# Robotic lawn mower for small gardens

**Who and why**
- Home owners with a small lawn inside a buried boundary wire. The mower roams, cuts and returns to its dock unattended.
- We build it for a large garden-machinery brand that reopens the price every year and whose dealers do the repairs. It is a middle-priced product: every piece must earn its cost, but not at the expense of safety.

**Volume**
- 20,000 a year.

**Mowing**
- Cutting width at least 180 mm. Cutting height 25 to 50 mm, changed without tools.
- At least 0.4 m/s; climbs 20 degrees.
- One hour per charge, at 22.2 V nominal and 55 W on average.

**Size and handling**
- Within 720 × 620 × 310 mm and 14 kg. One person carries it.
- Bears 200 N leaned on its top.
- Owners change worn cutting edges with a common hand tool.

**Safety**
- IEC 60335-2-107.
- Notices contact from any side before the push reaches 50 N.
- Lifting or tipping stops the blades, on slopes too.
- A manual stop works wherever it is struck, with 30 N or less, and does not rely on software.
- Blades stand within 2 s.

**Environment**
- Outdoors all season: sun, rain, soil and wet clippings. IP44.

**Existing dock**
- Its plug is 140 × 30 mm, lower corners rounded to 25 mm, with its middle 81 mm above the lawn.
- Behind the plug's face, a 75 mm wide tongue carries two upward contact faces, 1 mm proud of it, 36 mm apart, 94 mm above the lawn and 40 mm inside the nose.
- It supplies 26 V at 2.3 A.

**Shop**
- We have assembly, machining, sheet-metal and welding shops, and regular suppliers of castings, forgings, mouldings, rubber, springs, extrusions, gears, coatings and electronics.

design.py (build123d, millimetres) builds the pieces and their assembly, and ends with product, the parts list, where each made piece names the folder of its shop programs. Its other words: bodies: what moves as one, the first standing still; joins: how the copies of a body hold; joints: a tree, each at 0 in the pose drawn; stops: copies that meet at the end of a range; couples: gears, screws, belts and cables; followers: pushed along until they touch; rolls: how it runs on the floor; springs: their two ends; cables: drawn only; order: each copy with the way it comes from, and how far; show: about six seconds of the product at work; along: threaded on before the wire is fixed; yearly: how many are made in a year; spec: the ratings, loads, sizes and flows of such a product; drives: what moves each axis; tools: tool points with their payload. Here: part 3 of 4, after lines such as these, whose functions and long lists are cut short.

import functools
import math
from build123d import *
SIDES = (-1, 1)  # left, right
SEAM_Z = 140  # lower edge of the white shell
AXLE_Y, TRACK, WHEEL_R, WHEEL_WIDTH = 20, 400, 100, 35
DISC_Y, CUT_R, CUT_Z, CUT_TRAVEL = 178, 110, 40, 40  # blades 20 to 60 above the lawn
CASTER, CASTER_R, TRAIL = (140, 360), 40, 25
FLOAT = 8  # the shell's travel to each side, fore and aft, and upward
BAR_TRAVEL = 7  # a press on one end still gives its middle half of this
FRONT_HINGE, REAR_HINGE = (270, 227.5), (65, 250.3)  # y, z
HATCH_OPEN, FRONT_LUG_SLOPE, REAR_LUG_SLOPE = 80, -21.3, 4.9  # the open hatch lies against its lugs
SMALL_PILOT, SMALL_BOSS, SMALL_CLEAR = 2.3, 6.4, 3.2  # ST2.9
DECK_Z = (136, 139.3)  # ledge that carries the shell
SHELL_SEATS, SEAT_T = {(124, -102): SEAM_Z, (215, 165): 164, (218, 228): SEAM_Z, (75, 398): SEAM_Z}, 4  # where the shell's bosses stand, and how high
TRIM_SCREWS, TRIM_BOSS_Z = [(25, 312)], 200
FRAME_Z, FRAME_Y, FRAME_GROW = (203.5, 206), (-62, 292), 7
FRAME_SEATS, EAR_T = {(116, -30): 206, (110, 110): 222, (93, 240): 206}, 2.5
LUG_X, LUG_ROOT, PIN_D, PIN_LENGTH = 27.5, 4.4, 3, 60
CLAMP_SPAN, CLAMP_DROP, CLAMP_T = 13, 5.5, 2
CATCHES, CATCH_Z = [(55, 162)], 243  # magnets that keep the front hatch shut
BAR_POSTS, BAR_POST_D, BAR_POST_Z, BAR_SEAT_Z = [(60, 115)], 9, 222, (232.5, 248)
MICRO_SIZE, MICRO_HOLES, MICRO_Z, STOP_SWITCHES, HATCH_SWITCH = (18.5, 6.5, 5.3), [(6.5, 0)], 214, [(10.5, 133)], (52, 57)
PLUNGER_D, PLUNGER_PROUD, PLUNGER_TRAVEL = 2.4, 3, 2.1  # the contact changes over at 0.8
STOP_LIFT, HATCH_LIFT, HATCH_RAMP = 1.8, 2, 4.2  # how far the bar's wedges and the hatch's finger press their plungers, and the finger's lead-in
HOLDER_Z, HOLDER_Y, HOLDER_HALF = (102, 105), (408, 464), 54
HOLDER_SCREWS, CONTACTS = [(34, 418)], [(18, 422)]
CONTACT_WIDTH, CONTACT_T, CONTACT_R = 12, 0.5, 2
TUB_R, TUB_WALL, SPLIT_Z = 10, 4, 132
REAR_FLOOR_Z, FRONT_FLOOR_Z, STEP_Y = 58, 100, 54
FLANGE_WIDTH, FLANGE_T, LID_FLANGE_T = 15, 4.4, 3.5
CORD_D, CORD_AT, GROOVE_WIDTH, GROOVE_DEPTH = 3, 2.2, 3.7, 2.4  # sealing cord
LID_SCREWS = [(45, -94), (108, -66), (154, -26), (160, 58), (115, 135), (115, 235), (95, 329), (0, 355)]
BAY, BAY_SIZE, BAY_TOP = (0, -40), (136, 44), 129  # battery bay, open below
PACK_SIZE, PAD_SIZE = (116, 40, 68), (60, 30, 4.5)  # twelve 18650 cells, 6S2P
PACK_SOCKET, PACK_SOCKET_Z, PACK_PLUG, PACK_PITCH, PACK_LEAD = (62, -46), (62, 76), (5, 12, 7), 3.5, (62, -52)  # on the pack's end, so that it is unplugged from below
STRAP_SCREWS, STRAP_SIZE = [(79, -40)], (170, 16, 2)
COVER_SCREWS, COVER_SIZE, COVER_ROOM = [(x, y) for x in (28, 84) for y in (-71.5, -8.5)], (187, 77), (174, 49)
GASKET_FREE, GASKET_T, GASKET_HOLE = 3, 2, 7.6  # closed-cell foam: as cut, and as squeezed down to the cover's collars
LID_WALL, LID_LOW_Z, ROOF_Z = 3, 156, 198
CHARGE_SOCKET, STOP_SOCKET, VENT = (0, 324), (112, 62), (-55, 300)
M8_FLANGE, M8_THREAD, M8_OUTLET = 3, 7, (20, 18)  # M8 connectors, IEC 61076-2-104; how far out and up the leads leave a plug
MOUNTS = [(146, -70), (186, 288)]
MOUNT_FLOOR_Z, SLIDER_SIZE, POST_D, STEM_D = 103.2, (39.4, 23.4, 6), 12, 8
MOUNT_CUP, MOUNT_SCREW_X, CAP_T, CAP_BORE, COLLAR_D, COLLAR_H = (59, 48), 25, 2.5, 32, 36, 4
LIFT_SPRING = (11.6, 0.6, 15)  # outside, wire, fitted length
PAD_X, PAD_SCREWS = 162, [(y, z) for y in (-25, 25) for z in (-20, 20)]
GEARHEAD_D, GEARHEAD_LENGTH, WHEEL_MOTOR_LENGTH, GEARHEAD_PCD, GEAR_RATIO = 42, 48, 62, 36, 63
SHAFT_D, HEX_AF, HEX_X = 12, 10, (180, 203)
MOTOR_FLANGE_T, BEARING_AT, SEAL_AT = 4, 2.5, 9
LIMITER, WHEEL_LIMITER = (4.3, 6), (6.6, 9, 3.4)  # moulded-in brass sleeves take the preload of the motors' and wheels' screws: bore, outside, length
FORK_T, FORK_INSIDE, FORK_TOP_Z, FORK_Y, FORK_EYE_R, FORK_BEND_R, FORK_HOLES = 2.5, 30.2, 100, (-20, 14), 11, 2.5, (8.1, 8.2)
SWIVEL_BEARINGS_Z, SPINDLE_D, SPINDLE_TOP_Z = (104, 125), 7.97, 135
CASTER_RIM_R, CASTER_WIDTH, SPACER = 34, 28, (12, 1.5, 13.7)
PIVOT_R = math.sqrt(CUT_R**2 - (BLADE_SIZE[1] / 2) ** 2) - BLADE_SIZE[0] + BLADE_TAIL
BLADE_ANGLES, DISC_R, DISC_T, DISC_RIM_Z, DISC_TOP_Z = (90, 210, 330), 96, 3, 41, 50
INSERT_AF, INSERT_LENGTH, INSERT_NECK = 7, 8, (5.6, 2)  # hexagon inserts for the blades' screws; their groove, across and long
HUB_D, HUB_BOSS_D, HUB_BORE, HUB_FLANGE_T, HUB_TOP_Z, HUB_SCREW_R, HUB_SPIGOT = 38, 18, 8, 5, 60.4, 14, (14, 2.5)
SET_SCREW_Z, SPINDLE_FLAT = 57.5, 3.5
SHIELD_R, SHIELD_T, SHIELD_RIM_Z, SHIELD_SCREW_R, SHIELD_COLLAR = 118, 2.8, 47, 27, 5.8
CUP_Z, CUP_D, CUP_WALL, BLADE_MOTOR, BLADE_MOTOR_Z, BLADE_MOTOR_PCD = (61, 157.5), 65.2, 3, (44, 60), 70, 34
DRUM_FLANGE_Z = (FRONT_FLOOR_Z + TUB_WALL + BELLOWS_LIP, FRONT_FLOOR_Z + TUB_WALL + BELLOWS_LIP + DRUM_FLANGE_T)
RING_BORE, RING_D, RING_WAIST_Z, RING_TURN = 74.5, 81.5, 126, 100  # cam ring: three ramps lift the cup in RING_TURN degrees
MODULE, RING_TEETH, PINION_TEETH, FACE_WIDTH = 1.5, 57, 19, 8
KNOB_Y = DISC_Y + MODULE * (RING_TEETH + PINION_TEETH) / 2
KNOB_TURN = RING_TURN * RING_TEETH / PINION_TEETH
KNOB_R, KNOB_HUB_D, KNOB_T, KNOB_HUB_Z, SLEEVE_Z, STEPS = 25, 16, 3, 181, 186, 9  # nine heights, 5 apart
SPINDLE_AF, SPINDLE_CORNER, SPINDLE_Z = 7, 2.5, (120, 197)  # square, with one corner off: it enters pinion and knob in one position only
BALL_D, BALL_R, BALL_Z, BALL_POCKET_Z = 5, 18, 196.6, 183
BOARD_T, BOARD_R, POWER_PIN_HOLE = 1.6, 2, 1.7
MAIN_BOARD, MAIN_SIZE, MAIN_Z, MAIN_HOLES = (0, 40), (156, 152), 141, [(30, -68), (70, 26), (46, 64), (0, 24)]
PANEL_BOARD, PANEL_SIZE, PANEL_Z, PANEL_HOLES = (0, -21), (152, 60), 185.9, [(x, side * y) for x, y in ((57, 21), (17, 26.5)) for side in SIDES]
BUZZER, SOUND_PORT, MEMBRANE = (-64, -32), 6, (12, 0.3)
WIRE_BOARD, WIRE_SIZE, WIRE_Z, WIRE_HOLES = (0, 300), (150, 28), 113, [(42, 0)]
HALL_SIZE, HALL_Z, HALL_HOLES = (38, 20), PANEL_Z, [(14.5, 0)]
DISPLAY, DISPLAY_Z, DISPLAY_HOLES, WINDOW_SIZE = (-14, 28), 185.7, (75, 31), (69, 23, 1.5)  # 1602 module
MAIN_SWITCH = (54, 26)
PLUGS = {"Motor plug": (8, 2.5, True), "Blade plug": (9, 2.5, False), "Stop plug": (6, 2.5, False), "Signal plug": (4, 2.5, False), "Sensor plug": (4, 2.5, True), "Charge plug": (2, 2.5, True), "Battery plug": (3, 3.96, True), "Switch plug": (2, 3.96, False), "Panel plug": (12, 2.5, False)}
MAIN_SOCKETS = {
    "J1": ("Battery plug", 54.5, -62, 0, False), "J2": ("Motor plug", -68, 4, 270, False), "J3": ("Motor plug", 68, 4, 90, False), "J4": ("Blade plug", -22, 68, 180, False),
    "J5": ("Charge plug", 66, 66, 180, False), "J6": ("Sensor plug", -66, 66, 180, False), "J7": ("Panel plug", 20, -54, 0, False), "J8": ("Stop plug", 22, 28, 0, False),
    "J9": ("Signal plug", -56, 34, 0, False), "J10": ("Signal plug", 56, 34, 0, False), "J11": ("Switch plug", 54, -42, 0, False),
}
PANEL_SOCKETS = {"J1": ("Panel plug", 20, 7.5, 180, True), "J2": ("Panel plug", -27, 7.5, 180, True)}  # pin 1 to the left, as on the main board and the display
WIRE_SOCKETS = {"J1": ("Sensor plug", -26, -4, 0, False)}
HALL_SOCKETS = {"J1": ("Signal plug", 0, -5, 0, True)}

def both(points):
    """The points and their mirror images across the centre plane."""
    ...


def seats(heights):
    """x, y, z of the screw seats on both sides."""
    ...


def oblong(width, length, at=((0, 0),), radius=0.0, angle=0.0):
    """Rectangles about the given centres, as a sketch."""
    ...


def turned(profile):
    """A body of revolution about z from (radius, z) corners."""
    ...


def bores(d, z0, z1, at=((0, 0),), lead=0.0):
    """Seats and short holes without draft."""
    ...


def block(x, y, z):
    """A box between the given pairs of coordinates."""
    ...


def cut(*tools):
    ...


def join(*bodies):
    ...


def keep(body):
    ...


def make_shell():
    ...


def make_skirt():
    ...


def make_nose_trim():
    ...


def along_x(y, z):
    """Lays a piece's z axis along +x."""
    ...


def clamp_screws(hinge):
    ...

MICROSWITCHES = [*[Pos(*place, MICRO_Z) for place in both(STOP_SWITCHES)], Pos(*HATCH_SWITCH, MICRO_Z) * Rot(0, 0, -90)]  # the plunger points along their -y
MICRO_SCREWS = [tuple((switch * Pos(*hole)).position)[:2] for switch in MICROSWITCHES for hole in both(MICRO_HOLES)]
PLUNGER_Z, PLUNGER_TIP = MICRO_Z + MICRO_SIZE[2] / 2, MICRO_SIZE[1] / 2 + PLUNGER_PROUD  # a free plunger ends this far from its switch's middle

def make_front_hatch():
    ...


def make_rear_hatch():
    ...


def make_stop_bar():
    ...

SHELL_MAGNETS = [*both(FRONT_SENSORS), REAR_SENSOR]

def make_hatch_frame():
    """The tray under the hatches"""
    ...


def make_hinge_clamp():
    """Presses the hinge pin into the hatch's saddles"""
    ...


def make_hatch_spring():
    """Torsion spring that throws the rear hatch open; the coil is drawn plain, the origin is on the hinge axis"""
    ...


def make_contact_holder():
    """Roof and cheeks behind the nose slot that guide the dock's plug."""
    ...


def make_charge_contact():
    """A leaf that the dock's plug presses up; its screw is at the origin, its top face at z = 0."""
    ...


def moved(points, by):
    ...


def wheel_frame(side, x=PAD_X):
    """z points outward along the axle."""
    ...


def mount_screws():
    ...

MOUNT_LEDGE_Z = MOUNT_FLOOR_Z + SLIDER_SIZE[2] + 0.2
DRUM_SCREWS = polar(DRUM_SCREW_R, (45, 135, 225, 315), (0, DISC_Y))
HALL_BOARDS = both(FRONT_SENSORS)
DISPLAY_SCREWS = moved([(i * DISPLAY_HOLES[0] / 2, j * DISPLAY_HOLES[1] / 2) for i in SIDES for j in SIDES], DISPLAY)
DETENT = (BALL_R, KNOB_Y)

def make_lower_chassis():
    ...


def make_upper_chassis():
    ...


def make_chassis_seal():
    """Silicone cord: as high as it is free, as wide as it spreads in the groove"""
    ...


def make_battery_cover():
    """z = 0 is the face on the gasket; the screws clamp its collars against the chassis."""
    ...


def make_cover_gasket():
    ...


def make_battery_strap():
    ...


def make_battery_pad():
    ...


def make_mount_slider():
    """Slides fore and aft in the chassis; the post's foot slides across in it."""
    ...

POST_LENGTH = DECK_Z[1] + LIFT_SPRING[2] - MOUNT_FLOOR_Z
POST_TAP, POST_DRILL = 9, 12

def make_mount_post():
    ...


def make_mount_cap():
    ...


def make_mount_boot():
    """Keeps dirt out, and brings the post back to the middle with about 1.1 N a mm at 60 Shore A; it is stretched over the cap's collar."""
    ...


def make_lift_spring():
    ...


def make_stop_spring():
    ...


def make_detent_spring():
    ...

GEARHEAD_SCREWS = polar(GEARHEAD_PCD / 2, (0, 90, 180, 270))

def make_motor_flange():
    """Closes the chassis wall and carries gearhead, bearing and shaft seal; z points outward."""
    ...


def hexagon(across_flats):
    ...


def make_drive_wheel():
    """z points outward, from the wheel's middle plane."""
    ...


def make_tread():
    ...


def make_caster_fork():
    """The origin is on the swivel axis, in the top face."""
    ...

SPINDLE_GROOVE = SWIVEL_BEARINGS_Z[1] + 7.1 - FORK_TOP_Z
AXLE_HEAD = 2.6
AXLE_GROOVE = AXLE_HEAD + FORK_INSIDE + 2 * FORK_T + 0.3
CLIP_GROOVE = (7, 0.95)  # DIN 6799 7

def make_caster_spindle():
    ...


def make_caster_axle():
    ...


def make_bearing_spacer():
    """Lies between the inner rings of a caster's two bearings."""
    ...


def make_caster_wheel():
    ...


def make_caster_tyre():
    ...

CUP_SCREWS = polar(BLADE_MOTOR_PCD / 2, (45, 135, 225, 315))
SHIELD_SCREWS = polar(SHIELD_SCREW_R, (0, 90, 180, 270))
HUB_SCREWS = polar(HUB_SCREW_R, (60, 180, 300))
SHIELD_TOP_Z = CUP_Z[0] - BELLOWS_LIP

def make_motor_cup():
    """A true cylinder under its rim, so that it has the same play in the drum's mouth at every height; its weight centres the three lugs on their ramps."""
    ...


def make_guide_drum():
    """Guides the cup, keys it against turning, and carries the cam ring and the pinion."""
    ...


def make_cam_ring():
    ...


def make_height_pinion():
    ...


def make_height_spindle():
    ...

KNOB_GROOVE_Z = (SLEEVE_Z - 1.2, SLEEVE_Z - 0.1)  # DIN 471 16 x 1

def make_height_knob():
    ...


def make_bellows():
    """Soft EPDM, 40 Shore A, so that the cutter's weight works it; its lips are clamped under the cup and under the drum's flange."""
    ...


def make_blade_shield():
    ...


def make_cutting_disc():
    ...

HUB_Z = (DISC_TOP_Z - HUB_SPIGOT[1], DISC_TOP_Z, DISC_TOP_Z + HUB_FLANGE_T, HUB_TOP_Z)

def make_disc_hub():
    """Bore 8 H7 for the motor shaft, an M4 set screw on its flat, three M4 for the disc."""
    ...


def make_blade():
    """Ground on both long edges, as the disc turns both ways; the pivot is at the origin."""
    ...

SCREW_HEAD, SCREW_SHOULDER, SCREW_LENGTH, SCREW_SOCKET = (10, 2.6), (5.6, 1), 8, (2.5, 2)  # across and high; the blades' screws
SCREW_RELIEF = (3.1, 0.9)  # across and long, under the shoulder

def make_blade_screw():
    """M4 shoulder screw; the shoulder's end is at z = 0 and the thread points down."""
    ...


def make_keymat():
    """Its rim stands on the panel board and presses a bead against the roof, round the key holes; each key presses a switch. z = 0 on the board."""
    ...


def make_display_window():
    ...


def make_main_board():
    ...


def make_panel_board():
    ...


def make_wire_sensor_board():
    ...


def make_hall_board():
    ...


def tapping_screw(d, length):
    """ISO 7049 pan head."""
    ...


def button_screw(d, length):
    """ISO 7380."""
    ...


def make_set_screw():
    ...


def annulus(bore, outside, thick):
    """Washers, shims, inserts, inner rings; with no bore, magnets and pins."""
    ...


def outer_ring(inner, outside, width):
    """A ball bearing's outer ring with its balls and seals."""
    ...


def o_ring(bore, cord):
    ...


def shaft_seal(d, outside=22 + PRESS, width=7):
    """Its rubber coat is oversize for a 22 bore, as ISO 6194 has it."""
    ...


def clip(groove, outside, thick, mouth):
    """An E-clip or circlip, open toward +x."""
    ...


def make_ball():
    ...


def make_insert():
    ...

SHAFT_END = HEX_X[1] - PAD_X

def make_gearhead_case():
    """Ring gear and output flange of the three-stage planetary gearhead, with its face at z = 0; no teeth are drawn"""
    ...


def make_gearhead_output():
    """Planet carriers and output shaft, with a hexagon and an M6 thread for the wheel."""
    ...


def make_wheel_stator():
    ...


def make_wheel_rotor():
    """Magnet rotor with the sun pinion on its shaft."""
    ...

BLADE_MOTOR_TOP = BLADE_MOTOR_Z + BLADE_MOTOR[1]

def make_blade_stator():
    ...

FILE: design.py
def make_blade_rotor():
    low, top = BLADE_MOTOR_Z, BLADE_MOTOR_TOP
    with BuildPart() as rotor:
        add(turned([(0, HUB_Z[0]), (3.6, HUB_Z[0]), (3.995, HUB_Z[0] + 0.4), (3.995, low + 11.05), (11.6, low + 11.05), (11.6, top - 12.05), (4, top - 12.05), (4, top - 5), (0, top - 5)]))
        cut(block((SPINDLE_FLAT, 5), (-4, 4), (HUB_Z[0], HUB_TOP_Z)), bores(4, HUB_Z[0], HUB_Z[0] + 9))
    return rotor.part


def make_battery():
    with BuildPart() as pack:
        extrude(oblong(*PACK_SIZE[:2], radius=5), PACK_SIZE[2])
        fillet(pack.edges().group_by(Axis.Z)[-1], 1)
        socket, (low, top) = moved([PACK_SOCKET], (-BAY[0], -BAY[1])), (z - REAR_FLOOR_Z for z in PACK_SOCKET_Z)
        extrude(Plane.XY.offset(low) * oblong(PACK_PLUG[0] + 3, PACK_PLUG[1] + 3, socket), top - low)
        extrude(Plane.XY.offset(top) * oblong(*PACK_PLUG[:2], socket, 2), -PACK_PLUG[2], mode=Mode.SUBTRACT)
    return pack.part


def make_pack_plug():
    """A friction fit; z = 0 at the socket's mouth."""
    with BuildPart() as body:
        extrude(oblong(*[side + 0.06 for side in PACK_PLUG[:2]], radius=2.03), -PACK_PLUG[2])
        extrude(oblong(PACK_PLUG[0] + 1.4, PACK_PLUG[1] + 1.4, radius=2), 10)
        cut(bores(2.3, 10, -PACK_PLUG[2], [(0, k * PACK_PITCH) for k in (-1, 0, 1)]))
    return body.part


def make_display_board():
    with BuildPart() as module:
        add(block((-40, 40), (-18, 18), (-BOARD_T, 0)))
        join(block((-35.65, 35.65), (-12.15, 12.15), (0, 7.1)), bores(16, -BOARD_T, -3.6, both([(16, -2)])))
        cut(bores(2.5, 0, -BOARD_T, moved(DISPLAY_SCREWS, (-DISPLAY[0], -DISPLAY[1]))))
    return module.part


def make_display_screen():
    return block((-32.25, 32.25), (-8, 8), (7.1, 7.6))


def make_switch_body():
    with BuildPart() as body:
        add(turned([(0, -14), (9.95, -14), (9.95, -3.6), (10.4, -2.5), (9.95, -2.5), (9.95, 0), (11.5, 0), (11.2, 2), (8.5, 2), (8.5, -7), (0, -7)]))
        join(*[block((-2.4, 2.4), (y - 0.4, y + 0.4), (-22, -14)) for y in (-3.5, 3.5)])
    return body.part


def make_switch_rocker():
    """Drawn switched on."""
    with BuildPart() as rocker:
        Sphere(8.45)
        keep(Rot(10, 0, 0) * block((-9, 9), (-9, 9), (-4, 3.2)))
    return rocker.part


def make_microswitch_body():
    """It lies on z = 0; the plunger points to -y, and the lead leaves at the back."""
    length, width, thick = MICRO_SIZE
    with BuildPart() as body:
        extrude(oblong(length, width, radius=0.6), thick)
        cut(bores(SMALL_CLEAR, 0, thick, both(MICRO_HOLES)), Solid.make_cylinder(PLUNGER_D / 2 + 0.05, 3 + PLUNGER_TRAVEL, Plane((0, -width / 2, thick / 2), z_dir=(0, 1, 0))))
    return body.part


def make_microswitch_plunger():
    """Drawn free."""
    tip = (0, PLUNGER_D / 2 - MICRO_SIZE[1] / 2 - PLUNGER_PROUD, MICRO_SIZE[2] / 2)
    with BuildPart() as plunger:
        with Locations(Plane(tip, z_dir=(0, 1, 0))):
            Sphere(PLUNGER_D / 2)
            Cylinder(PLUNGER_D / 2, PLUNGER_PROUD + 3 - PLUNGER_D / 2, align=(Align.CENTER, Align.CENTER, Align.MIN))
    return plunger.part


WALL_THREAD_END = -LID_WALL - 5


def make_vent():
    """z = 0 on the wall's outside."""
    with BuildPart() as body:
        extrude(hexagon(15), 5)
        add(turned([(0, WALL_THREAD_END), (6, WALL_THREAD_END), (6, 5), (7.4, 5), (7.4, 6), (5, 8), (0, 8)]))
        cut(bores(6, WALL_THREAD_END, 6))
    return body.part


def make_m8_socket():
    """z = 0 on the wall's outside; its leads are potted in."""
    with BuildPart() as body:
        extrude(hexagon(15), M8_FLANGE)
        join(bores(12, 0, WALL_THREAD_END), bores(8, M8_FLANGE, M8_FLANGE + M8_THREAD))
    return body.part


def make_m8_plug():
    """Coupling nut and angled body, as they stand on the socket; the leads leave toward +y."""
    reach, high = M8_OUTLET
    with BuildPart() as body:
        join(bores(10, M8_FLANGE + 1, high + 5), Solid.make_cylinder(4, reach, Plane((0, 0, high), z_dir=(0, 1, 0))))
        cut(bores(8, M8_FLANGE + 1, M8_FLANGE + M8_THREAD))
    return body.part


def make_gland_nut():
    with BuildPart() as nut:
        extrude(hexagon(18), 5)
        cut(bores(12, 0, 5))
    return nut.part


def make_ring_terminal():
    """The barrel points to -y."""
    with BuildPart() as terminal:
        add(annulus(SMALL_CLEAR, 6, 0.8))
        join(block((-1.5, 1.5), (-7, -2), (0, 0.8)), Solid.make_cylinder(2, 9, Plane((0, -6, -1.2), z_dir=(0, -1, 0))))
    return terminal.part


def plug_size(kind):
    """Width of a mated plug, and how far its wire face lies from the pins or from the board."""
    ways, pitch, side = PLUGS[kind]
    return (ways - 1) * pitch + 4.9, (12.3 if side else 9.8) * (1.3 if pitch > 3 else 1)


def plug(kind):
    """A JST header with its plug in it; the origin is the middle of the pins, on the board."""
    (_, pitch, side), (width, reach) = PLUGS[kind], plug_size(kind)
    thick = 2.3 * pitch
    with BuildPart() as mated:
        if side:
            join(block((-width / 2, width / 2), (3 - reach, 2.3), (0, thick)), block((0.8 - width / 2, width / 2 - 0.8), (-reach, 3 - reach), (0.8, thick - 0.8)))
        else:
            join(block((-width / 2, width / 2), (-thick / 2, thick / 2), (0, reach - 3)), block((0.8 - width / 2, width / 2 - 0.8), (0.8 - thick / 2, thick / 2 - 0.8), (reach - 3, reach)))
    return mated.part


# ---------------------------------------------------------------- Places
UP, DOWN, OVER = (0, 0, 1), (0, 0, -1), Rot(180, 0, 0)
CUTTER, KNOB = Pos(0, DISC_Y), Pos(0, KNOB_Y)
HINGES = (FRONT_HINGE, REAR_HINGE)
PIVOTS = [CUTTER * Rot(0, 0, a) * Pos(PIVOT_R, 0) for a in BLADE_ANGLES]
CASTERS = [Pos(*place) for place in both([CASTER])]
CASTER_AXLES = [caster * along_x(-TRAIL, CASTER_R) for caster in CASTERS]
FORK_OUTSIDE = FORK_INSIDE / 2 + FORK_T
BOARDS = [(Pos(*MAIN_BOARD, MAIN_Z), MAIN_SOCKETS), (Pos(*PANEL_BOARD, PANEL_Z), PANEL_SOCKETS), (Pos(*WIRE_BOARD, WIRE_Z), WIRE_SOCKETS), *[(Pos(*place, HALL_Z), HALL_SOCKETS) for place in HALL_BOARDS]]
BOARD_NAMES = ["Main board-1", "Panel board-1", "Wire sensor board-1", "Hall board-1", "Hall board-2"]
# every socket: board, reference, kind, place
SOCKETS = [(name, ref, kind, place * Pos(x, y, 0 if under else BOARD_T) * Rot(0, 180 * under, turn)) for name, (place, sockets) in zip(BOARD_NAMES, BOARDS) for ref, (kind, x, y, turn, under) in sockets.items()]


def at(points, z, turn=Rot()):
    return [Pos(x, y, z) * turn for x, y in points]


def each(places, piece):
    return [place * piece for place in places]


def plugs(kind):
    return each([place for _, _, other, place in SOCKETS if other == kind], plug(kind))


def on_axle(z, points=((0, 0),), turn=Rot(), x=PAD_X):
    return [wheel_frame(side, x) * place for side in SIDES for place in at(points, z, turn)]


def on_cutter(points, z, turn=OVER):
    return [CUTTER * place for place in at(points, z, turn)]


if __name__ == "__main__":
    long_screw, screw, small_screw = tapping_screw(4.2, 16), tapping_screw(4.2, 13), tapping_screw(2.9, 9.5)
    washer, magnet, e_clip = annulus(4.3, 12, 1), annulus(0, 10, 5), clip(CLIP_GROOVE[0], 14, 0.9, 6)
    inner_608, outer_608 = annulus(8, 12.5, 7), outer_ring(12.5, 22, 7)
    swivel_seats = [caster * Pos(0, 0, z) for caster in CASTERS for z in SWIVEL_BEARINGS_Z]
    wheel_seats = [axle * Pos(0, 0, z) for axle in CASTER_AXLES for z in (-CASTER_WIDTH / 2, CASTER_WIDTH / 2 - 7)]
    motor_screw_seats = [*on_axle(MOTOR_FLANGE_T, GEARHEAD_SCREWS), *on_cutter(CUP_SCREWS, CUP_Z[0])]
    lift_top = DECK_Z[1] + LIFT_SPRING[2]
    assembly = Compound(children=[
        Location() * make_lower_chassis(),  # Lower chassis-1
        Location() * make_upper_chassis(),  # Upper chassis-1
        Pos(0, 0, SPLIT_Z - GROOVE_DEPTH) * make_chassis_seal(),  # Chassis seal-1
        *each(at(both(LID_SCREWS), SPLIT_Z + LID_FLANGE_T), long_screw),  # Chassis screw
        Location() * make_skirt(),  # Skirt-1
        Location() * make_shell(),  # Shell-1
        *each([Pos(x, y, z - SEAT_T) * OVER for x, y, z in seats(SHELL_SEATS)], long_screw),  # Shell screw
        Location() * make_nose_trim(),  # Nose trim-1
        *each(at(both(TRIM_SCREWS), TRIM_BOSS_Z, OVER), washer),  # Trim washer
        *each(at(both(TRIM_SCREWS), TRIM_BOSS_Z - 1, OVER), screw),  # Trim screw
        Location() * make_hatch_frame(),  # Hatch frame-1
        *each([Pos(x, y, z - EAR_T) * OVER for x, y, z in seats(FRAME_SEATS)], screw),  # Frame screw
        *each(at(SHELL_MAGNETS, FRAME_Z[1] - 1), magnet),  # Shell magnet
        Location() * make_front_hatch(),  # Front hatch-1
        Location() * make_rear_hatch(),  # Rear hatch-1
        *each([along_x(*hinge) * Pos(0, 0, -PIN_LENGTH / 2) for hinge in HINGES], annulus(0, PIN_D, PIN_LENGTH)),  # Hinge pin
        *each([Pos(0, y, z - CLAMP_DROP - CLAMP_T) for y, z in HINGES], make_hinge_clamp()),  # Hinge clamp
        *each([place for hinge in HINGES for place in at(clamp_screws(hinge), hinge[1] - CLAMP_DROP - CLAMP_T, OVER)], small_screw),  # Clamp screw
        Pos(0, *REAR_HINGE) * make_hatch_spring(),  # Hatch spring-1
        *each(at(both(CATCHES), CATCH_Z), annulus(0, 6, 3)),  # Catch magnet
        *each(at(both(CATCHES), CATCH_Z - 2.41), small_screw),  # Striker screw
        Location() * make_stop_bar(),  # Stop bar-1
        *each(at(both(BAR_POSTS), BAR_SEAT_Z[0]), make_stop_spring()),  # Stop spring
        *each(at(both(BAR_POSTS), BAR_POST_Z, OVER), washer),  # Stop washer
        *each(at(both(BAR_POSTS), BAR_POST_Z - 1, OVER), screw),  # Stop screw
        *each(MICROSWITCHES, make_microswitch_body()),  # Microswitch body
        *each([*MICROSWITCHES[:2], MICROSWITCHES[2] * Pos(0, HATCH_LIFT)], make_microswitch_plunger()),  # Microswitch plunger
        *each(at(MICRO_SCREWS, MICRO_Z + MICRO_SIZE[2]), tapping_screw(2.9, 13)),  # Microswitch screw
        Location() * make_contact_holder(),  # Contact holder-1
        *each(at(both(HOLDER_SCREWS), HOLDER_Z[0], OVER), screw),  # Holder screw
        *each(at(both(CONTACTS), HOLDER_Z[0]), make_charge_contact()),  # Charge contact
        *each(at(both(CONTACTS), HOLDER_Z[0] - CONTACT_T - 0.8), make_ring_terminal()),  # Ring terminal
        *each(at(both(CONTACTS), HOLDER_Z[0] - CONTACT_T - 0.8, OVER), annulus(SMALL_CLEAR, 7, 0.6)),  # Contact washer
        *each(at(both(CONTACTS), HOLDER_Z[0] - CONTACT_T - 1.4, OVER), small_screw),  # Contact screw
        *each(at(both(MOUNTS), MOUNT_FLOOR_Z), make_mount_slider()),  # Mount slider
        *each(at(both(MOUNTS), MOUNT_FLOOR_Z), make_mount_post()),  # Mount post
        *each(at(both(MOUNTS), MOUNT_LEDGE_Z), make_mount_cap()),  # Mount cap
        *each(at(mount_screws(), MOUNT_LEDGE_Z + CAP_T), small_screw),  # Cap screw
        *each(at(both(MOUNTS), MOUNT_LEDGE_Z + CAP_T), make_mount_boot()),  # Mount boot
        *each(at(both(MOUNTS), DECK_Z[1]), make_lift_spring()),  # Lift spring
        *each(at(both(MOUNTS), lift_top), washer),  # Post washer
        *each(at(both(MOUNTS), lift_top + 1), button_screw(4, 8)),  # Post screw
        *each(on_axle(0), make_motor_flange()),  # Motor flange
        *each(on_axle(0, GEARHEAD_SCREWS), annulus(*LIMITER, MOTOR_FLANGE_T)),  # Flange limiter
        *each(on_axle(0.75), o_ring(45, 2)),  # Flange seal
        *each(on_axle(MOTOR_FLANGE_T, PAD_SCREWS), long_screw),  # Flange screw
        *each(on_axle(0), make_gearhead_case()),  # Gearhead case
        *each(on_axle(0), make_gearhead_output()),  # Gearhead output
        *each(on_axle(0), make_wheel_stator()),  # Wheel stator
        *each(on_axle(0), make_wheel_rotor()),  # Wheel rotor
        *each(on_axle(MOTOR_FLANGE_T + 1, GEARHEAD_SCREWS), button_screw(4, 12)),  # Gearhead screw
        *each(on_axle(BEARING_AT), annulus(SHAFT_D, 14.9, 5)),  # Axle bearing inner
        *each(on_axle(BEARING_AT), outer_ring(14.9, 21, 5)),  # Axle bearing outer
        *each(on_axle(SEAL_AT + 7, turn=OVER), shaft_seal(SHAFT_D)),  # Axle seal
        *each(on_axle(0, x=TRACK / 2), make_drive_wheel()),  # Drive wheel
        *each(on_axle(0, x=TRACK / 2), make_tread()),  # Tread
        *each(on_axle(SHAFT_END), annulus(*WHEEL_LIMITER)),  # Wheel limiter
        *each(on_axle(SHAFT_END + WHEEL_LIMITER[2]), annulus(6.4, 18, 1.6)),  # Wheel washer
        *each(on_axle(SHAFT_END + WHEEL_LIMITER[2] + 1.6), button_screw(6, 16)),  # Wheel screw
        *each(at(both([CASTER]), FORK_TOP_Z), make_caster_fork()),  # Caster fork
        *each(at(both([CASTER]), FORK_TOP_Z), make_caster_spindle()),  # Caster spindle
        *each(swivel_seats, inner_608),  # Swivel bearing inner
        *each(swivel_seats, outer_608),  # Swivel bearing outer
        *each(at(both([CASTER]), FORK_TOP_Z + SPINDLE_GROOVE), e_clip),  # Spindle clip
        *each(CASTER_AXLES, make_caster_wheel()),  # Caster wheel
        *each(CASTER_AXLES, make_caster_tyre()),  # Caster tyre
        *each(wheel_seats, inner_608),  # Caster bearing inner
        *each(wheel_seats, outer_608),  # Caster bearing outer
        *each([seat * Pos(0, 0, 14 - SPACER[2] / 2) for seat in (swivel_seats[0], wheel_seats[0], swivel_seats[2], wheel_seats[2])], make_bearing_spacer()),  # Bearing spacer
        *each([axle * Pos(0, 0, z) for axle in CASTER_AXLES for z in (-CASTER_WIDTH / 2 - 1, CASTER_WIDTH / 2)], annulus(8, 14, 1)),  # Caster shim
        *each([axle * Pos(0, 0, -FORK_OUTSIDE - AXLE_HEAD) for axle in CASTER_AXLES], make_caster_axle()),  # Caster axle
        *each([axle * Pos(0, 0, AXLE_GROOVE - FORK_OUTSIDE - AXLE_HEAD) * Rot(0, 0, 180) for axle in CASTER_AXLES], e_clip),  # Axle clip
        CUTTER * make_bellows(),  # Bellows-1
        CUTTER * make_guide_drum(),  # Guide drum-1
        *each(at(DRUM_SCREWS, DRUM_FLANGE_Z[1]), long_screw),  # Drum screw
        CUTTER * make_cam_ring(),  # Cam ring-1
        KNOB * make_height_pinion(),  # Height pinion-1
        KNOB * Pos(0, 0, SPINDLE_Z[0]) * make_height_spindle(),  # Height spindle-1
        KNOB * make_height_knob(),  # Height knob-1
        KNOB * Pos(0, 0, ROOF_Z - 1.25) * o_ring(KNOB_HUB_D - 0.25, 1.5),  # Knob seal-1
        KNOB * Pos(0, 0, KNOB_GROOVE_Z[0]) * Rot(0, 0, 180) * clip(15.2, 19.6, 1, 3),  # Knob circlip-1
        Pos(*DETENT, BALL_Z) * make_ball(),  # Detent ball-1
        Pos(*DETENT, BALL_POCKET_Z) * make_detent_spring(),  # Detent spring-1
        CUTTER * make_motor_cup(),  # Motor cup-1
        *each(on_cutter(CUP_SCREWS, BLADE_MOTOR_Z), annulus(*LIMITER, BLADE_MOTOR_Z - CUP_Z[0])),  # Cup limiter
        CUTTER * Pos(0, 0, CUP_Z[0]) * shaft_seal(8),  # Spindle seal-1
        CUTTER * make_blade_stator(),  # Blade stator-1
        CUTTER * make_blade_rotor(),  # Blade rotor-1
        *each(motor_screw_seats, annulus(5.6, 7, 1)),  # Bonded seal ring
        *each(motor_screw_seats, turned([(2.05, -0.2), (2.8, -0.2), (2.8, 1.2), (2.05, 1.2)])),  # Bonded seal lip
        *each(on_cutter(CUP_SCREWS, CUP_Z[0] - 1), button_screw(4, 16)),  # Blade motor screw
        CUTTER * make_blade_shield(),  # Blade shield-1
        *each(on_cutter(SHIELD_SCREWS, SHIELD_TOP_Z - SHIELD_T), tapping_screw(2.9, 13)),  # Shield screw
        CUTTER * make_disc_hub(),  # Disc hub-1
        CUTTER * Pos(SPINDLE_FLAT + 5, 0) * along_x(0, SET_SCREW_Z) * make_set_screw(),  # Hub set screw-1
        CUTTER * Pos(0, 0, HUB_Z[0]) * OVER * washer,  # Hub washer-1
        CUTTER * Pos(0, 0, HUB_Z[0] - 1) * OVER * button_screw(4, 8),  # Hub screw-1
        CUTTER * make_cutting_disc(),  # Cutting disc-1
        *each(on_cutter(HUB_SCREWS, DISC_TOP_Z - DISC_T), button_screw(4, 8)),  # Disc screw
        *each([pivot * Pos(0, 0, DISC_RIM_Z) for pivot in PIVOTS], make_insert()),  # Blade insert
        *each([pivot * Pos(0, 0, CUT_Z) for pivot in PIVOTS], make_blade()),  # Blade
        *each([pivot * Pos(0, 0, DISC_RIM_Z) * OVER for pivot in PIVOTS], make_blade_screw()),  # Blade screw
        Pos(*BAY, REAR_FLOOR_Z) * make_battery(),  # Battery-1
        Pos(*PACK_SOCKET, PACK_SOCKET_Z[1]) * make_pack_plug(),  # Pack plug-1
        Pos(*BAY, (REAR_FLOOR_Z + PACK_SIZE[2] + BAY_TOP - PAD_SIZE[2]) / 2) * make_battery_pad(),  # Battery pad-1
        Pos(*BAY, REAR_FLOOR_Z - STRAP_SIZE[2]) * make_battery_strap(),  # Battery strap-1
        *each(at(both(STRAP_SCREWS), REAR_FLOOR_Z - STRAP_SIZE[2], OVER), screw),  # Strap screw
        Pos(*BAY, REAR_FLOOR_Z - (GASKET_T + GASKET_FREE) / 2) * make_cover_gasket(),  # Cover gasket-1
        Pos(*BAY, REAR_FLOOR_Z - GASKET_T) * make_battery_cover(),  # Battery cover-1
        *each(at(both(COVER_SCREWS), REAR_FLOOR_Z - GASKET_T - 3, OVER), long_screw),  # Cover screw
        BOARDS[0][0] * make_main_board(),  # Main board-1
        *each(at(moved(both(MAIN_HOLES), MAIN_BOARD), MAIN_Z + BOARD_T), small_screw),  # Main board screw
        BOARDS[1][0] * make_panel_board(),  # Panel board-1
        *each(at(moved(both(PANEL_HOLES), PANEL_BOARD), PANEL_Z, OVER), small_screw),  # Panel board screw
        BOARDS[2][0] * make_wire_sensor_board(),  # Wire sensor board-1
        *each(at(moved(both(WIRE_HOLES), WIRE_BOARD), WIRE_Z + BOARD_T), small_screw),  # Wire board screw
        *each(at(HALL_BOARDS, HALL_Z), make_hall_board()),  # Hall board
        *each(at([p for place in HALL_BOARDS for p in moved(both(HALL_HOLES), place)], HALL_Z, OVER), small_screw),  # Hall board screw
        *plugs("Motor plug"),  # Motor plug
        *plugs("Blade plug"),  # Blade plug
        *plugs("Stop plug"),  # Stop plug
        *plugs("Signal plug"),  # Signal plug
        *plugs("Sensor plug"),  # Sensor plug
        *plugs("Charge plug"),  # Charge plug
        *plugs("Battery plug"),  # Battery plug
        *plugs("Switch plug"),  # Switch plug
        *plugs("Panel plug"),  # Panel plug
        Pos(*PANEL_BOARD, PANEL_Z + BOARD_T) * make_keymat(),  # Keymat-1
        Pos(*BUZZER, ROOF_Z - LID_WALL) * OVER * annulus(0, *MEMBRANE),  # Sound membrane-1
        Pos(*DISPLAY, ROOF_Z - LID_WALL - WINDOW_SIZE[2]) * make_display_window(),  # Display window-1
        Pos(*DISPLAY, DISPLAY_Z) * make_display_board(),  # Display board-1
        Pos(*DISPLAY, DISPLAY_Z) * make_display_screen(),  # Display screen-1
        *each(at(DISPLAY_SCREWS, DISPLAY_Z - BOARD_T, OVER), tapping_screw(2.2, 6.5)),  # Display screw
        Pos(*MAIN_SWITCH, ROOF_Z) * make_switch_body(),  # Main switch body-1
        Pos(*MAIN_SWITCH, ROOF_Z) * make_switch_rocker(),  # Main switch rocker-1
        Pos(*CHARGE_SOCKET, LID_LOW_Z) * make_m8_socket(),  # Charge socket-1
        Pos(*CHARGE_SOCKET, LID_LOW_Z) * Rot(0, 0, -90) * make_m8_plug(),  # Charge lead plug-1
        Pos(*STOP_SOCKET, LID_LOW_Z) * make_m8_socket(),  # Stop socket-1
        Pos(*STOP_SOCKET, LID_LOW_Z) * make_m8_plug(),  # Stop lead plug-1
        Pos(*VENT, LID_LOW_Z) * make_vent(),  # Vent-1
        *each(at([CHARGE_SOCKET, STOP_SOCKET, VENT], LID_LOW_Z - LID_WALL, OVER), make_gland_nut()),  # Gland nut
    ])


# ---------------------------------------------------------------- Product
def copies(name, *numbers):
    """copies("Pin", 3) is Pin-1 to Pin-3; copies("Pin", 3, 4) is Pin-3 to Pin-4."""
    return [f"{name}-{k}" for k in range(numbers[0] if len(numbers) > 1 else 1, numbers[-1] + 1)]


def share(name, count, k):
    """The k-th side's copies, of count a side."""
    return copies(name, (k - 1) * count + 1, k * count)


def bonded_seals(motor):
    """Those under the four screws of the left (1), right (2) or blade motor (3)."""
    return [*share("Bonded seal ring", 4, motor), *share("Bonded seal lip", 4, motor)]


def made(name, material, finish, **more):
    return {name: {"folder": name.lower().replace(" ", "_"), "material": material, "finish": finish, **more}}


def bought(what, *names, **more):
    return {name: {"bought": what, **more} for name in names}


def locked(what, d, length, *names):
    thread = {"male": True, "d": d, "pitch": {4: 0.7, 6: 1}[d], "from": [0, 0, 0], "to": [0, 0, -length]}
    return bought(f"{what} M{d} x {length}, stainless steel A2, with locking patch DIN 267-28", *names, material="stainless steel", finish="stainless steel", threads=[thread])


def tapped(d, pitch, points, z0, z1):
    return [{"male": False, "d": d, "pitch": pitch, "from": [x, y, z0], "to": [x, y, z1]} for x, y in points]


def put(names, way=UP, travel=40, **more):
    return {"put": [names] if isinstance(names, str) else names, "from": list(way), "travel": travel, **more}


def group(name, first, steps, way, travel):
    return [{"group": name, "steps": [{"put": [first] if isinstance(first, str) else first}, *steps]}, put("@" + name, way, travel)]


def plug_names(board_name):
    kinds = [kind for _, _, kind, _ in SOCKETS]
    return [f"{kind}-{kinds[: k + 1].count(kind)}" for k, (name, _, kind, _) in enumerate(SOCKETS) if name == board_name]


def board_group(name, side, way, travel):
    return group(name[:-2].lower() + " " + name[-1], name, [put(plug_names(name), side, 15)], way, travel)


def mouth(board_name, ref, leaving=True, across=0.0):
    """Where a cable leaves or enters a plug."""
    kind, place = next((kind, place) for name, other, kind, place in SOCKETS if (name, other) == (board_name, ref))
    (_, pitch, side), (_, reach) = PLUGS[kind], plug_size(kind)
    face, way = (Vector(across, -reach, 1.15 * pitch), Vector(0, -1, 0)) if side else (Vector(across, 0, reach), Vector(0, 0, 1))
    point = (place * Pos(face)).position
    return ["chassis", list(point), list(((place * Pos(face + way)).position - point) * (1 if leaving else -1))]


def via(x, y, z, way, body="chassis"):
    return [body, [x, y, z], list(way)]


def cable(d, colour, *through):
    return {"d": d, "finish": colour + " rubber", "through": list(through)}


WHITE, GREY, BLACK, RED = "#ece9e0 plastic", "#505052 plastic", "#1c1c1e plastic", "#d3202a plastic"
DARK, NATURAL = "#38393b plastic", "#efefe8 plastic"
GEARMOTOR = "brushless motor 24 V 25 W with Hall sensors and planetary gearbox 42 mm, 63:1"
BLADE_DRIVE = "brushless motor 24 V 30 W with Hall sensors, a thermistor in the winding and two sealed ball bearings, 44 mm"
MICROSWITCH = "sealed changeover microswitch 18.5 x 6.5 x 5.3 with pin plunger and leads, gold contacts, IP67"
SEALED_608, BONDED_SEAL = "ball bearing 608 2RS, 8 x 22 x 7, sealed", "bonded seal M4, 4.1 x 7 x 1, nitrile"
FORE, AFT, RIGHT, LEFT = (0, 1, 0), (0, -1, 0), (1, 0, 0), (-1, 0, 0)
HANDS = [("left", 1, -1), ("right", 2, 1)]  # name, copy, side
MAIN = "Main board-1"
WALL_THREAD = {"male": True, "d": 12, "pitch": 1.5, "from": [0, 0, 0], "to": [0, 0, WALL_THREAD_END]}
M8_LEADS = [("Charge", "3 poles, 4 A"), ("Stop", "6 poles, 1.5 A")]
COUPLING = {"d": 8, "pitch": 1, "from": [0, 0, M8_FLANGE + 1], "to": [0, 0, M8_FLANGE + M8_THREAD]}

pieces = {
    **made("Lower chassis", "PP-GF30", DARK), **made("Upper chassis", "PC-ABS", DARK), **made("Battery cover", "PP-GF30", DARK),
    **made("Shell", "ASA", WHITE), **made("Skirt", "PP", GREY), **made("Nose trim", "ASA", GREY), **made("Hatch frame", "ASA", BLACK),
    **made("Front hatch", "ASA", BLACK), **made("Rear hatch", "ASA", BLACK), **made("Stop bar", "ASA", RED), **made("Hinge clamp", "PA6", BLACK),
    **made("Contact holder", "PBT-GF30", BLACK), **made("Charge contact", "phosphor bronze", "nickel", flexible=True),

    **made("Mount slider", "acetal (POM)", NATURAL), **made("Mount cap", "PA6-GF30", BLACK), **made("Mount boot", "rubber EPDM", "black rubber"),
    **made("Mount post", "cold-heading steel C10C", "zinc steel", threads=tapped(4, 0.7, [(0, 0)], POST_LENGTH, POST_LENGTH - POST_TAP)),
    **made("Lift spring", "stainless steel 304", "stainless steel"), **made("Stop spring", "stainless steel 304", "stainless steel"), **made("Detent spring", "stainless steel 304", "stainless steel"),
    **made("Hatch spring", "stainless spring steel 301", "stainless steel"), **made("Bearing spacer", "aluminium 6061-T6", "aluminium"),
    **made("Motor flange", "PA6-GF30", BLACK), **made("Drive wheel", "PP-GF30", DARK), **made("Tread", "TPE", "black rubber"),
    **made("Caster fork", "steel DC01", "zinc steel"), **made("Caster spindle", "cold-heading steel C10C", "zinc steel"), **made("Caster axle", "stainless steel 304", "stainless steel"),
    **made("Caster wheel", "PP-GF30", DARK), **made("Caster tyre", "TPE", "black rubber"),
    **made("Bellows", "rubber EPDM", "black rubber"), **made("Guide drum", "PP-GF30", BLACK), **made("Cam ring", "acetal (POM)", NATURAL), **made("Height pinion", "PA6", NATURAL),
    **made("Height spindle", "aluminium 6063-T6", "aluminium"), **made("Height knob", "acetal (POM)", "#8a8c90 plastic"), **made("Motor cup", "PP-GF30", BLACK),
    **made("Blade shield", "PP", BLACK), **made("Cutting disc", "PA6-GF30", DARK), **made("Blade", "spring steel", "steel"),
    **made("Disc hub", "aluminium 6061-T6", "aluminium", threads=[*tapped(4, 0.7, HUB_SCREWS, HUB_Z[1], HUB_Z[2]), {"male": False, "d": 4, "pitch": 0.7, "from": [HUB_BOSS_D / 2, 0, SET_SCREW_Z], "to": [4, 0, SET_SCREW_Z]}]),
    **made("Blade screw", "bolt steel 23MnB4", "zinc steel", threads=[{"male": True, "d": 4, "pitch": 0.7, "from": [0, 0, -SCREW_RELIEF[1]], "to": [0, 0, -SCREW_LENGTH]}]),
    **made("Battery strap", "galvanised steel DX51D", "zinc steel"), **made("Battery pad", "foam", "black foam"), **made("Cover gasket", "foam", "black foam"),
    **made("Keymat", "silicone", "#b8bcc0 rubber"), **made("Display window", "PC", "clear"),
    **made("Main board", "FR4", "green"), **made("Panel board", "FR4", "green"), **made("Wire sensor board", "FR4", "green"), **made("Hall board", "FR4", "green"),
    **bought("TAPPING 4.2x16", "Chassis screw", "Shell screw", "Flange screw", "Cover screw", "Drum screw"),
    **bought("TAPPING 4.2x13", "Trim screw", "Frame screw", "Stop screw", "Holder screw", "Strap screw"),
    **bought("TAPPING 2.9x9.5", "Clamp screw", "Striker screw", "Contact screw", "Cap screw", "Main board screw", "Wire board screw", "Panel board screw", "Hall board screw"),
    **bought("TAPPING 2.9x13", "Shield screw", "Microswitch screw"), **bought("TAPPING 2.2x6.5", "Display screw"),
    **locked("button head screw ISO 7380", 4, 8, "Post screw", "Hub screw", "Disc screw"), **locked("button head screw ISO 7380", 4, 12, "Gearhead screw"), **locked("button head screw ISO 7380", 4, 16, "Blade motor screw"),
    **locked("button head screw ISO 7380", 6, 16, "Wheel screw"), **locked("set screw ISO 4026", 4, 5, "Hub set screw"),
    **bought("hexagon threaded bush M4 for moulding in, 7 AF x 8, grooved, brass", "Blade insert", material="brass", finish="brass", grams=1.8, threads=tapped(4, 0.7, [(0, 0)], 0, INSERT_LENGTH)),
    **bought("compression limiter for moulding in, 4.3 x 6 x 4, knurled brass", "Flange limiter", material="brass", finish="brass", grams=0.5),
    **bought("compression limiter for moulding in, 4.3 x 6 x 9, knurled brass", "Cup limiter", material="brass", finish="brass", grams=1.1),
    **bought("compression limiter for moulding in, 6.6 x 9 x 3.4, knurled brass", "Wheel limiter", material="brass", finish="brass", grams=0.85),
    **bought("conical spring washer DIN 6796 M3, 3.2 x 7 x 0.6, stainless steel", "Contact washer", material="stainless steel", finish="stainless steel"),  # drawn flat, as tightened
    **bought("large or penny washer ISO7093 M4, 12 x 1, stainless steel", "Trim washer", "Stop washer", "Post washer", "Hub washer", material="stainless steel", finish="stainless steel"),
    **bought("large or penny washer ISO7093 M6, 18 x 1.6, stainless steel", "Wheel washer", material="stainless steel", finish="stainless steel"),
    **bought("shim ring 8 x 14 x 1, stainless steel, DIN 988", "Caster shim", material="stainless steel", finish="stainless steel"),
    **bought("DIN6799 7", "Spindle clip", "Axle clip", finish="stainless steel"), **bought("shaft circlip DIN 471 16 x 1, groove 15.2 x 1.1", "Knob circlip", material="spring steel", finish="blackened steel", flexible=True),
    **bought(SEALED_608, "Swivel bearing inner", "Caster bearing inner", material="steel", finish="steel", grams=4), **bought(SEALED_608, "Swivel bearing outer", "Caster bearing outer", material="steel", finish="steel", grams=8),
    **bought("BEARING 6801", "Axle bearing inner", "Axle bearing outer"),
    **bought(BONDED_SEAL, "Bonded seal ring", material="zinc steel", finish="zinc steel", grams=0.11), **bought(BONDED_SEAL, "Bonded seal lip", material="rubber", finish="black", grams=0.015),
    **bought("rotary shaft seal 12 x 22 x 7, type A, nbr", "Axle seal", material="rubber", finish="black rubber", grams=4.1), **bought("rotary shaft seal 8 x 22 x 7, type A, nbr", "Spindle seal", material="rubber", finish="black rubber", grams=4.6),
    **bought("ORING 45x2", "Flange seal"), **bought("ORING 15.5x1.5", "Knob seal"), **bought("silicone sealing cord 3 mm, cut to length", "Chassis seal", material="silicone", finish="#c8c8c8 rubber"),
    **bought("MAGNET 10x5", "Shell magnet"), **bought("MAGNET 6x3", "Catch magnet"), **bought("BALL 5", "Detent ball", finish="stainless steel"),
    **bought("hardened dowel pin 3 m6 x 60, martensitic stainless steel C1, ISO 8734", "Hinge pin", material="stainless steel 420", finish="stainless steel", grams=3.3),
    **bought(GEARMOTOR, "Gearhead case", material="steel", finish="steel", grams=270, threads=tapped(4, 0.7, GEARHEAD_SCREWS, 0, -8)),
    **bought(GEARMOTOR, "Gearhead output", material="steel", finish="steel", grams=170, threads=tapped(6, 1, [(0, 0)], SHAFT_END, SHAFT_END - 15)),
    **bought(GEARMOTOR, "Wheel stator", material="steel", finish="zinc steel", grams=300), **bought(GEARMOTOR, "Wheel rotor", material="steel", finish="steel", grams=110),
    **bought(BLADE_DRIVE, "Blade stator", material="steel", finish="zinc steel", grams=350, threads=tapped(4, 0.7, CUP_SCREWS, BLADE_MOTOR_Z, BLADE_MOTOR_Z + 9)),
    **bought(BLADE_DRIVE, "Blade rotor", material="steel", finish="steel", grams=135, threads=tapped(4, 0.7, [(0, 0)], HUB_Z[0], HUB_Z[0] + 9)),
    **bought("lithium-ion battery pack 22.2 V 3.6 Ah, 6S2P 18650, with protection board, thermistor and 3-pole socket", "Battery", material="ABS", finish="#23407a plastic", grams=680),
    **bought("keyed 3-pole battery plug, 15 A", "Pack plug", material="pa6", finish="yellow plastic", grams=2),
    **bought("self-adhesive acoustic vent membrane 12 x 0.3, ePTFE on a PET carrier, IP67", "Sound membrane", material="PET", finish="white plastic", grams=0.03),
    **bought("character LCD module 16 x 2, 80 x 36, 3.3 V", "Display board", material="glass-filled epoxy board", finish="green", grams=32), **bought("character LCD module 16 x 2, 80 x 36, 3.3 V", "Display screen", material="glass", finish="#9fb08a plastic", grams=1.3),
    **bought("round rocker switch, hole 20, on-off, 10 A, sealed", "Main switch body", material="pa6", finish="black plastic", grams=4.1), **bought("round rocker switch, hole 20, on-off, 10 A, sealed", "Main switch rocker", material="pc", finish="red plastic", grams=1.6),
    **bought(MICROSWITCH, "Microswitch body", material="pbt", finish="black plastic", grams=0.9), **bought(MICROSWITCH, "Microswitch plunger", material="pom", finish="white plastic", grams=0.04),
    **{f"{name} socket": {"bought": f"M8 panel socket, {rating}, with leads and sealing ring, mounting thread M12 x 1.5, IP67", "material": "pa6", "finish": "black plastic", "grams": 4, "threads": [WALL_THREAD, {"male": True, **COUPLING}]} for name, rating in M8_LEADS},
    **{f"{name} lead plug": {"bought": f"M8 angled cable plug, {rating}, moulded onto its leads, IP67", "material": "pa6", "finish": "black plastic", "grams": 4, "threads": [{"male": False, **COUPLING}]} for name, rating in M8_LEADS},
    **bought("membrane vent M12 x 1.5, nylon, IP68", "Vent", material="pa6", finish="light grey", grams=2, threads=[WALL_THREAD]),
    **bought("locknut M12 x 1.5, nylon", "Gland nut", material="pa6", finish="light grey", grams=1, threads=tapped(12, 1.5, [(0, 0)], 0, 5)),
    **bought("crimp ring terminal M3, 0.5-1.5 mm2", "Ring terminal", material="copper", finish="tin", grams=0.6),
    **{kind: {"bought": f"JST {'VH 10 A' if pitch > 3 else 'XH 3 A'} {'side' if side else 'top'}-entry header with its keyed plug, {ways} ways", "material": "pa6", "finish": "white plastic", "grams": 0.3 * ways * pitch / 2.5} for kind, (ways, pitch, side) in PLUGS.items()},
}

bodies = {
    "chassis": ["Lower chassis-1"],
    "sliders": copies("Mount slider", 4),
    "posts": [*copies("Mount post", 4), *copies("Post washer", 4), *copies("Post screw", 4)],
    "shell": ["Skirt-1", "Shell-1", "Nose trim-1", "Hatch frame-1", "Contact holder-1", *copies("Shell screw", 8), *copies("Frame screw", 6), *copies("Shell magnet", 3), *copies("Lift spring", 4), "Hatch spring-1", *copies("Microswitch body", 3), *copies("Microswitch screw", 6),
              *[copy for name in ("Trim washer", "Trim screw", "Striker screw", "Stop spring", "Holder screw", "Charge contact", "Ring terminal", "Contact washer", "Contact screw") for copy in copies(name, 2)]],
    "front hatch": ["Front hatch-1", "Hinge pin-1", "Hinge clamp-1", *share("Clamp screw", 2, 1), *copies("Catch magnet", 2)],
    "rear hatch": ["Rear hatch-1", "Hinge pin-2", "Hinge clamp-2", *share("Clamp screw", 2, 2)],
    "stop bar": ["Stop bar-1", *copies("Stop washer", 2), *copies("Stop screw", 2)],
    **{f"plunger {k}": [f"Microswitch plunger-{k}"] for k in (1, 2, 3)},
    "knob": ["Height knob-1", "Knob circlip-1", "Height spindle-1", "Height pinion-1"],
    "detent ball": ["Detent ball-1"],
    "cam ring": ["Cam ring-1"],
    "cutter": ["Motor cup-1", *copies("Cup limiter", 4), "Spindle seal-1", "Blade stator-1", "Blade shield-1", *copies("Blade motor screw", 4), *bonded_seals(3), *copies("Shield screw", 4)],
    "disc": ["Cutting disc-1", "Blade rotor-1", "Disc hub-1", "Hub set screw-1", "Hub washer-1", "Hub screw-1", *copies("Disc screw", 3), *copies("Blade insert", 3), *copies("Blade screw", 3)],
    **{f"blade {k}": [f"Blade-{k}"] for k in (1, 2, 3)},
    "rocker": ["Main switch rocker-1"],
}
joints = [
    # the shell floats on four posts at once, and can also yaw and tilt a little
    {"name": "bump ahead", "type": "slide", "on": "chassis", "moves": "sliders", "at": [*MOUNTS[0], MOUNT_FLOOR_Z + 3], "axis": FORE, "range": [-FLOAT, FLOAT]},
    {"name": "bump aside", "type": "slide", "on": "sliders", "moves": "posts", "at": [*MOUNTS[0], MOUNT_FLOOR_Z + 3], "axis": RIGHT, "range": [-FLOAT, FLOAT]},
    {"name": "lift", "type": "slide", "on": "posts", "moves": "shell", "at": [*MOUNTS[0], SEAM_Z], "axis": UP, "range": [0, FLOAT]},
    {"name": "stop", "type": "slide", "on": "shell", "moves": "stop bar", "at": [*BAR_POSTS[0], BAR_SEAT_Z[0]], "axis": DOWN, "range": [0, BAR_TRAVEL]},
    {"name": "front hatch", "type": "hinge", "on": "shell", "moves": "front hatch", "at": [0, *FRONT_HINGE], "axis": LEFT, "range": [0, HATCH_OPEN], "holds_by": "hand"},  # two magnets keep it shut
    {"name": "rear hatch", "type": "hinge", "on": "shell", "moves": "rear hatch", "at": [0, *REAR_HINGE], "axis": LEFT, "range": [0, HATCH_OPEN], "after": {"stop": BAR_TRAVEL}, "holds_by": ["Rear hatch-1", "Stop bar-1"]},
    *[{"name": f"stop switch {k}", "type": "slide", "on": "shell", "moves": f"plunger {k}", "at": [*place, PLUNGER_Z], "axis": FORE, "range": [0, PLUNGER_TRAVEL]} for k, place in enumerate(both(STOP_SWITCHES), 1)],
    {"name": "hatch switch", "type": "slide", "on": "shell", "moves": "plunger 3", "at": [*HATCH_SWITCH, PLUNGER_Z], "axis": RIGHT, "range": [-HATCH_LIFT, PLUNGER_TRAVEL - HATCH_LIFT]},
    {"name": "height knob", "type": "hinge", "on": "chassis", "moves": "knob", "at": [0, KNOB_Y, ROOF_Z], "axis": UP, "range": [-KNOB_TURN / 2, KNOB_TURN / 2], "holds_by": ["Detent ball-1", "Height knob-1"]},
    {"name": "detent", "type": "slide", "on": "chassis", "moves": "detent ball", "at": [*DETENT, BALL_Z], "axis": UP, "range": [-1.2, 0.1]},
    {"name": "cam ring", "type": "hinge", "on": "chassis", "moves": "cam ring", "at": [0, DISC_Y, DRUM_FLANGE_Z[1] + FACE_WIDTH / 2], "axis": UP, "range": [-RING_TURN / 2, RING_TURN / 2]},
    {"name": "cutting height", "type": "slide", "on": "chassis", "moves": "cutter", "at": [0, DISC_Y, SPLIT_Z], "axis": UP, "range": [-CUT_TRAVEL / 2, CUT_TRAVEL / 2]},
    {"name": "disc", "type": "hinge", "on": "cutter", "moves": "disc", "at": [0, DISC_Y, BLADE_MOTOR_Z], "axis": UP},
    *[{"name": f"blade {k}", "type": "hinge", "on": "disc", "moves": f"blade {k}", "at": list((pivot * Pos(0, 0, CUT_Z)).position), "axis": UP} for k, pivot in enumerate(PIVOTS, 1)],
    {"name": "main switch", "type": "hinge", "on": "chassis", "moves": "rocker", "at": [*MAIN_SWITCH, ROOF_Z], "axis": LEFT, "range": [0, 20]},
]
joins = [
    *[[f"Shell magnet-{k}", "Hatch frame-1", "glue"] for k in (1, 2, 3)], *[[f"Catch magnet-{k}", "Front hatch-1", "glue"] for k in (1, 2)],  # south poles down
    *[[f"Mount boot-{k}", f"Mount cap-{k}", "press"] for k in (1, 2, 3, 4)],  # stretched over the collar
    *[["Cutting disc-1", copy, "overmould"] for copy in copies("Blade insert", 3)], *[["Motor cup-1", copy, "overmould"] for copy in copies("Cup limiter", 4)],
    ["Pack plug-1", "Battery-1", "press"],  # held by its sprung contacts, and pulled off by hand
    ["Sound membrane-1", "Upper chassis-1", "glue"],
    ["Spindle seal-1", "Motor cup-1", "press"], ["Knob circlip-1", "Height knob-1", "snap"], ["Display window-1", "Upper chassis-1", "glue"], ["Battery pad-1", "Battery-1", "glue"], ["Main switch body-1", "Upper chassis-1", "snap"],
    *[[copy, name, "solder"] for name in BOARD_NAMES for copy in plug_names(name)],  # only the header is soldered; the plug in it pulls out
]
couples = [{"follows": "cam ring", "drive": "height knob", "ratio": -PINION_TEETH / RING_TEETH, "between": ["Cam ring-1", "Height pinion-1"]}]
drives = [{"joint": "disc", "by": ["Blade stator-1", "Blade rotor-1"], "rated": 0.125, "peak": 0.19, "speed": 2200 * 6}]  # the peaks are those at the drivers' current limit of 2.5 A
drive_steps, caster_steps, wheel_steps = [], [], []
for hand, k, side in HANDS:
    out, back, axle = (side, 0, 0), (-side, 0, 0), [side * PAD_X, AXLE_Y, WHEEL_R]
    bodies |= {
        f"{hand} wheel": [f"{name}-{k}" for name in ("Drive wheel", "Tread", "Wheel limiter", "Wheel washer", "Wheel screw", "Gearhead output", "Axle bearing inner")],
        f"{hand} rotor": [f"Wheel rotor-{k}"],
        f"{hand} caster": [*[f"{name}-{k}" for name in ("Caster fork", "Caster spindle", "Spindle clip", "Caster axle", "Axle clip")], *share("Swivel bearing inner", 2, k), *share("Caster bearing inner", 2, k), *share("Caster shim", 2, k), *share("Bearing spacer", 2, k)],
        f"{hand} caster wheel": [f"Caster wheel-{k}", f"Caster tyre-{k}", *share("Caster bearing outer", 2, k)],
    }
    joints += [
        {"name": f"{hand} wheel", "type": "hinge", "on": "chassis", "moves": f"{hand} wheel", "at": axle, "axis": LEFT},
        {"name": f"{hand} rotor", "type": "hinge", "on": "chassis", "moves": f"{hand} rotor", "at": [side * (PAD_X - GEARHEAD_LENGTH), AXLE_Y, WHEEL_R], "axis": LEFT},
        {"name": f"{hand} swivel", "type": "hinge", "on": "chassis", "moves": f"{hand} caster", "at": [side * CASTER[0], CASTER[1], SWIVEL_BEARINGS_Z[0]], "axis": UP},
        {"name": f"{hand} caster wheel", "type": "hinge", "on": f"{hand} caster", "moves": f"{hand} caster wheel", "at": [side * CASTER[0], CASTER[1] - TRAIL, CASTER_R], "axis": LEFT},
    ]
    couples.append({"follows": f"{hand} rotor", "drive": f"{hand} wheel", "ratio": GEAR_RATIO, "between": [f"Wheel rotor-{k}", f"Gearhead output-{k}"], "unit": True})
    drives.append({"joint": f"{hand} wheel", "by": [f"Wheel stator-{k}", f"Wheel rotor-{k}"], "rated": 3.5, "peak": 6, "speed": 288})
    joins += [
        [f"Tread-{k}", f"Drive wheel-{k}", "overmould"], [f"Caster tyre-{k}", f"Caster wheel-{k}", "overmould"], [f"Caster spindle-{k}", f"Caster fork-{k}", "weld"],
        [f"Drive wheel-{k}", f"Wheel limiter-{k}", "overmould"], *[[f"Motor flange-{k}", copy, "overmould"] for copy in share("Flange limiter", 4, k)],
        [f"Axle seal-{k}", f"Motor flange-{k}", "press"], [f"Axle bearing outer-{k}", f"Motor flange-{k}", "press"], [f"Axle bearing inner-{k}", f"Gearhead output-{k}", "press"],
        [f"Spindle clip-{k}", f"Caster spindle-{k}", "snap"], [f"Axle clip-{k}", f"Caster axle-{k}", "snap"],
        *[[copy, "Lower chassis-1", "press"] for copy in share("Swivel bearing outer", 2, k)], *[[copy, f"Caster wheel-{k}", "press"] for copy in share("Caster bearing outer", 2, k)],
    ]
    rings = lambda name, n: [f"{name} bearing inner-{n}", f"{name} bearing outer-{n}"]
    drive_steps += group(f"{hand} drive", f"Motor flange-{k}", [
        put(share("Flange limiter", 4, k), out, 10), put(rings("Axle", k), back, 15), put([f"{name}-{k}" for name in ("Gearhead case", "Gearhead output", "Wheel stator", "Wheel rotor")], back, 50),
        put(bonded_seals(k), out, 15), put(share("Gearhead screw", 4, k), out, 20), put(f"Axle seal-{k}", out, 40), put(f"Flange seal-{k}", back, 120)], out, 130) + [put(share("Flange screw", 4, k), out, 20)]
    caster_wheel = group(f"{hand} caster wheel", f"Caster wheel-{k}", [
        put(f"Caster tyre-{k}", RIGHT, 30), put(rings("Caster", 2 * k - 1), LEFT, 12), put(f"Bearing spacer-{2 * k}", RIGHT, 25), put(rings("Caster", 2 * k), RIGHT, 12)], DOWN, 60)
    caster_steps += [put(rings("Swivel", 2 * k - 1), DOWN, 15), put(f"Bearing spacer-{2 * k - 1}", UP, 25), put(rings("Swivel", 2 * k), UP, 15), *group(f"{hand} caster", f"Caster fork-{k}", [
        put(f"Caster spindle-{k}", UP, 10), *caster_wheel, put(share("Caster shim", 2, k), DOWN, 50), put(f"Caster axle-{k}", LEFT, 45), put(f"Axle clip-{k}", DOWN, 15)], DOWN, 60), put(f"Spindle clip-{k}", LEFT, 12)]
    wheel_steps += [*group(f"{hand} wheel", f"Drive wheel-{k}", [put(f"Wheel limiter-{k}", out, 20), put(f"Tread-{k}", out, 40)], out, 50), put(f"Wheel washer-{k}", out, 15), put(f"Wheel screw-{k}", out, 25)]

order = [
    {"put": ["Lower chassis-1"]}, *drive_steps, *caster_steps,
    put("Bellows-1", UP, 90), put("Guide drum-1"), put(copies("Drum screw", 4), UP, 20), put("Cam ring-1", UP, 80), put("Height pinion-1"), put("Height spindle-1", UP, 20),
    *group("cutter", "Motor cup-1", [
        put(copies("Cup limiter", 4), DOWN, 15), put(["Blade stator-1", "Blade rotor-1"], UP, 120), put(bonded_seals(3), DOWN, 20), put(copies("Blade motor screw", 4), DOWN, 20), put("Spindle seal-1", DOWN, 25),
        put("Disc hub-1", DOWN, 20), put("Hub washer-1", DOWN, 10), put("Hub screw-1", DOWN, 12), put("Hub set screw-1", RIGHT, 10)], UP, 140),
    *board_group("Wire sensor board-1", UP, UP, 40), put(copies("Wire board screw", 2), UP, 15), *board_group(MAIN, UP, UP, 40), put(copies("Main board screw", 7), UP, 15), put("Chassis seal-1", UP, 60),
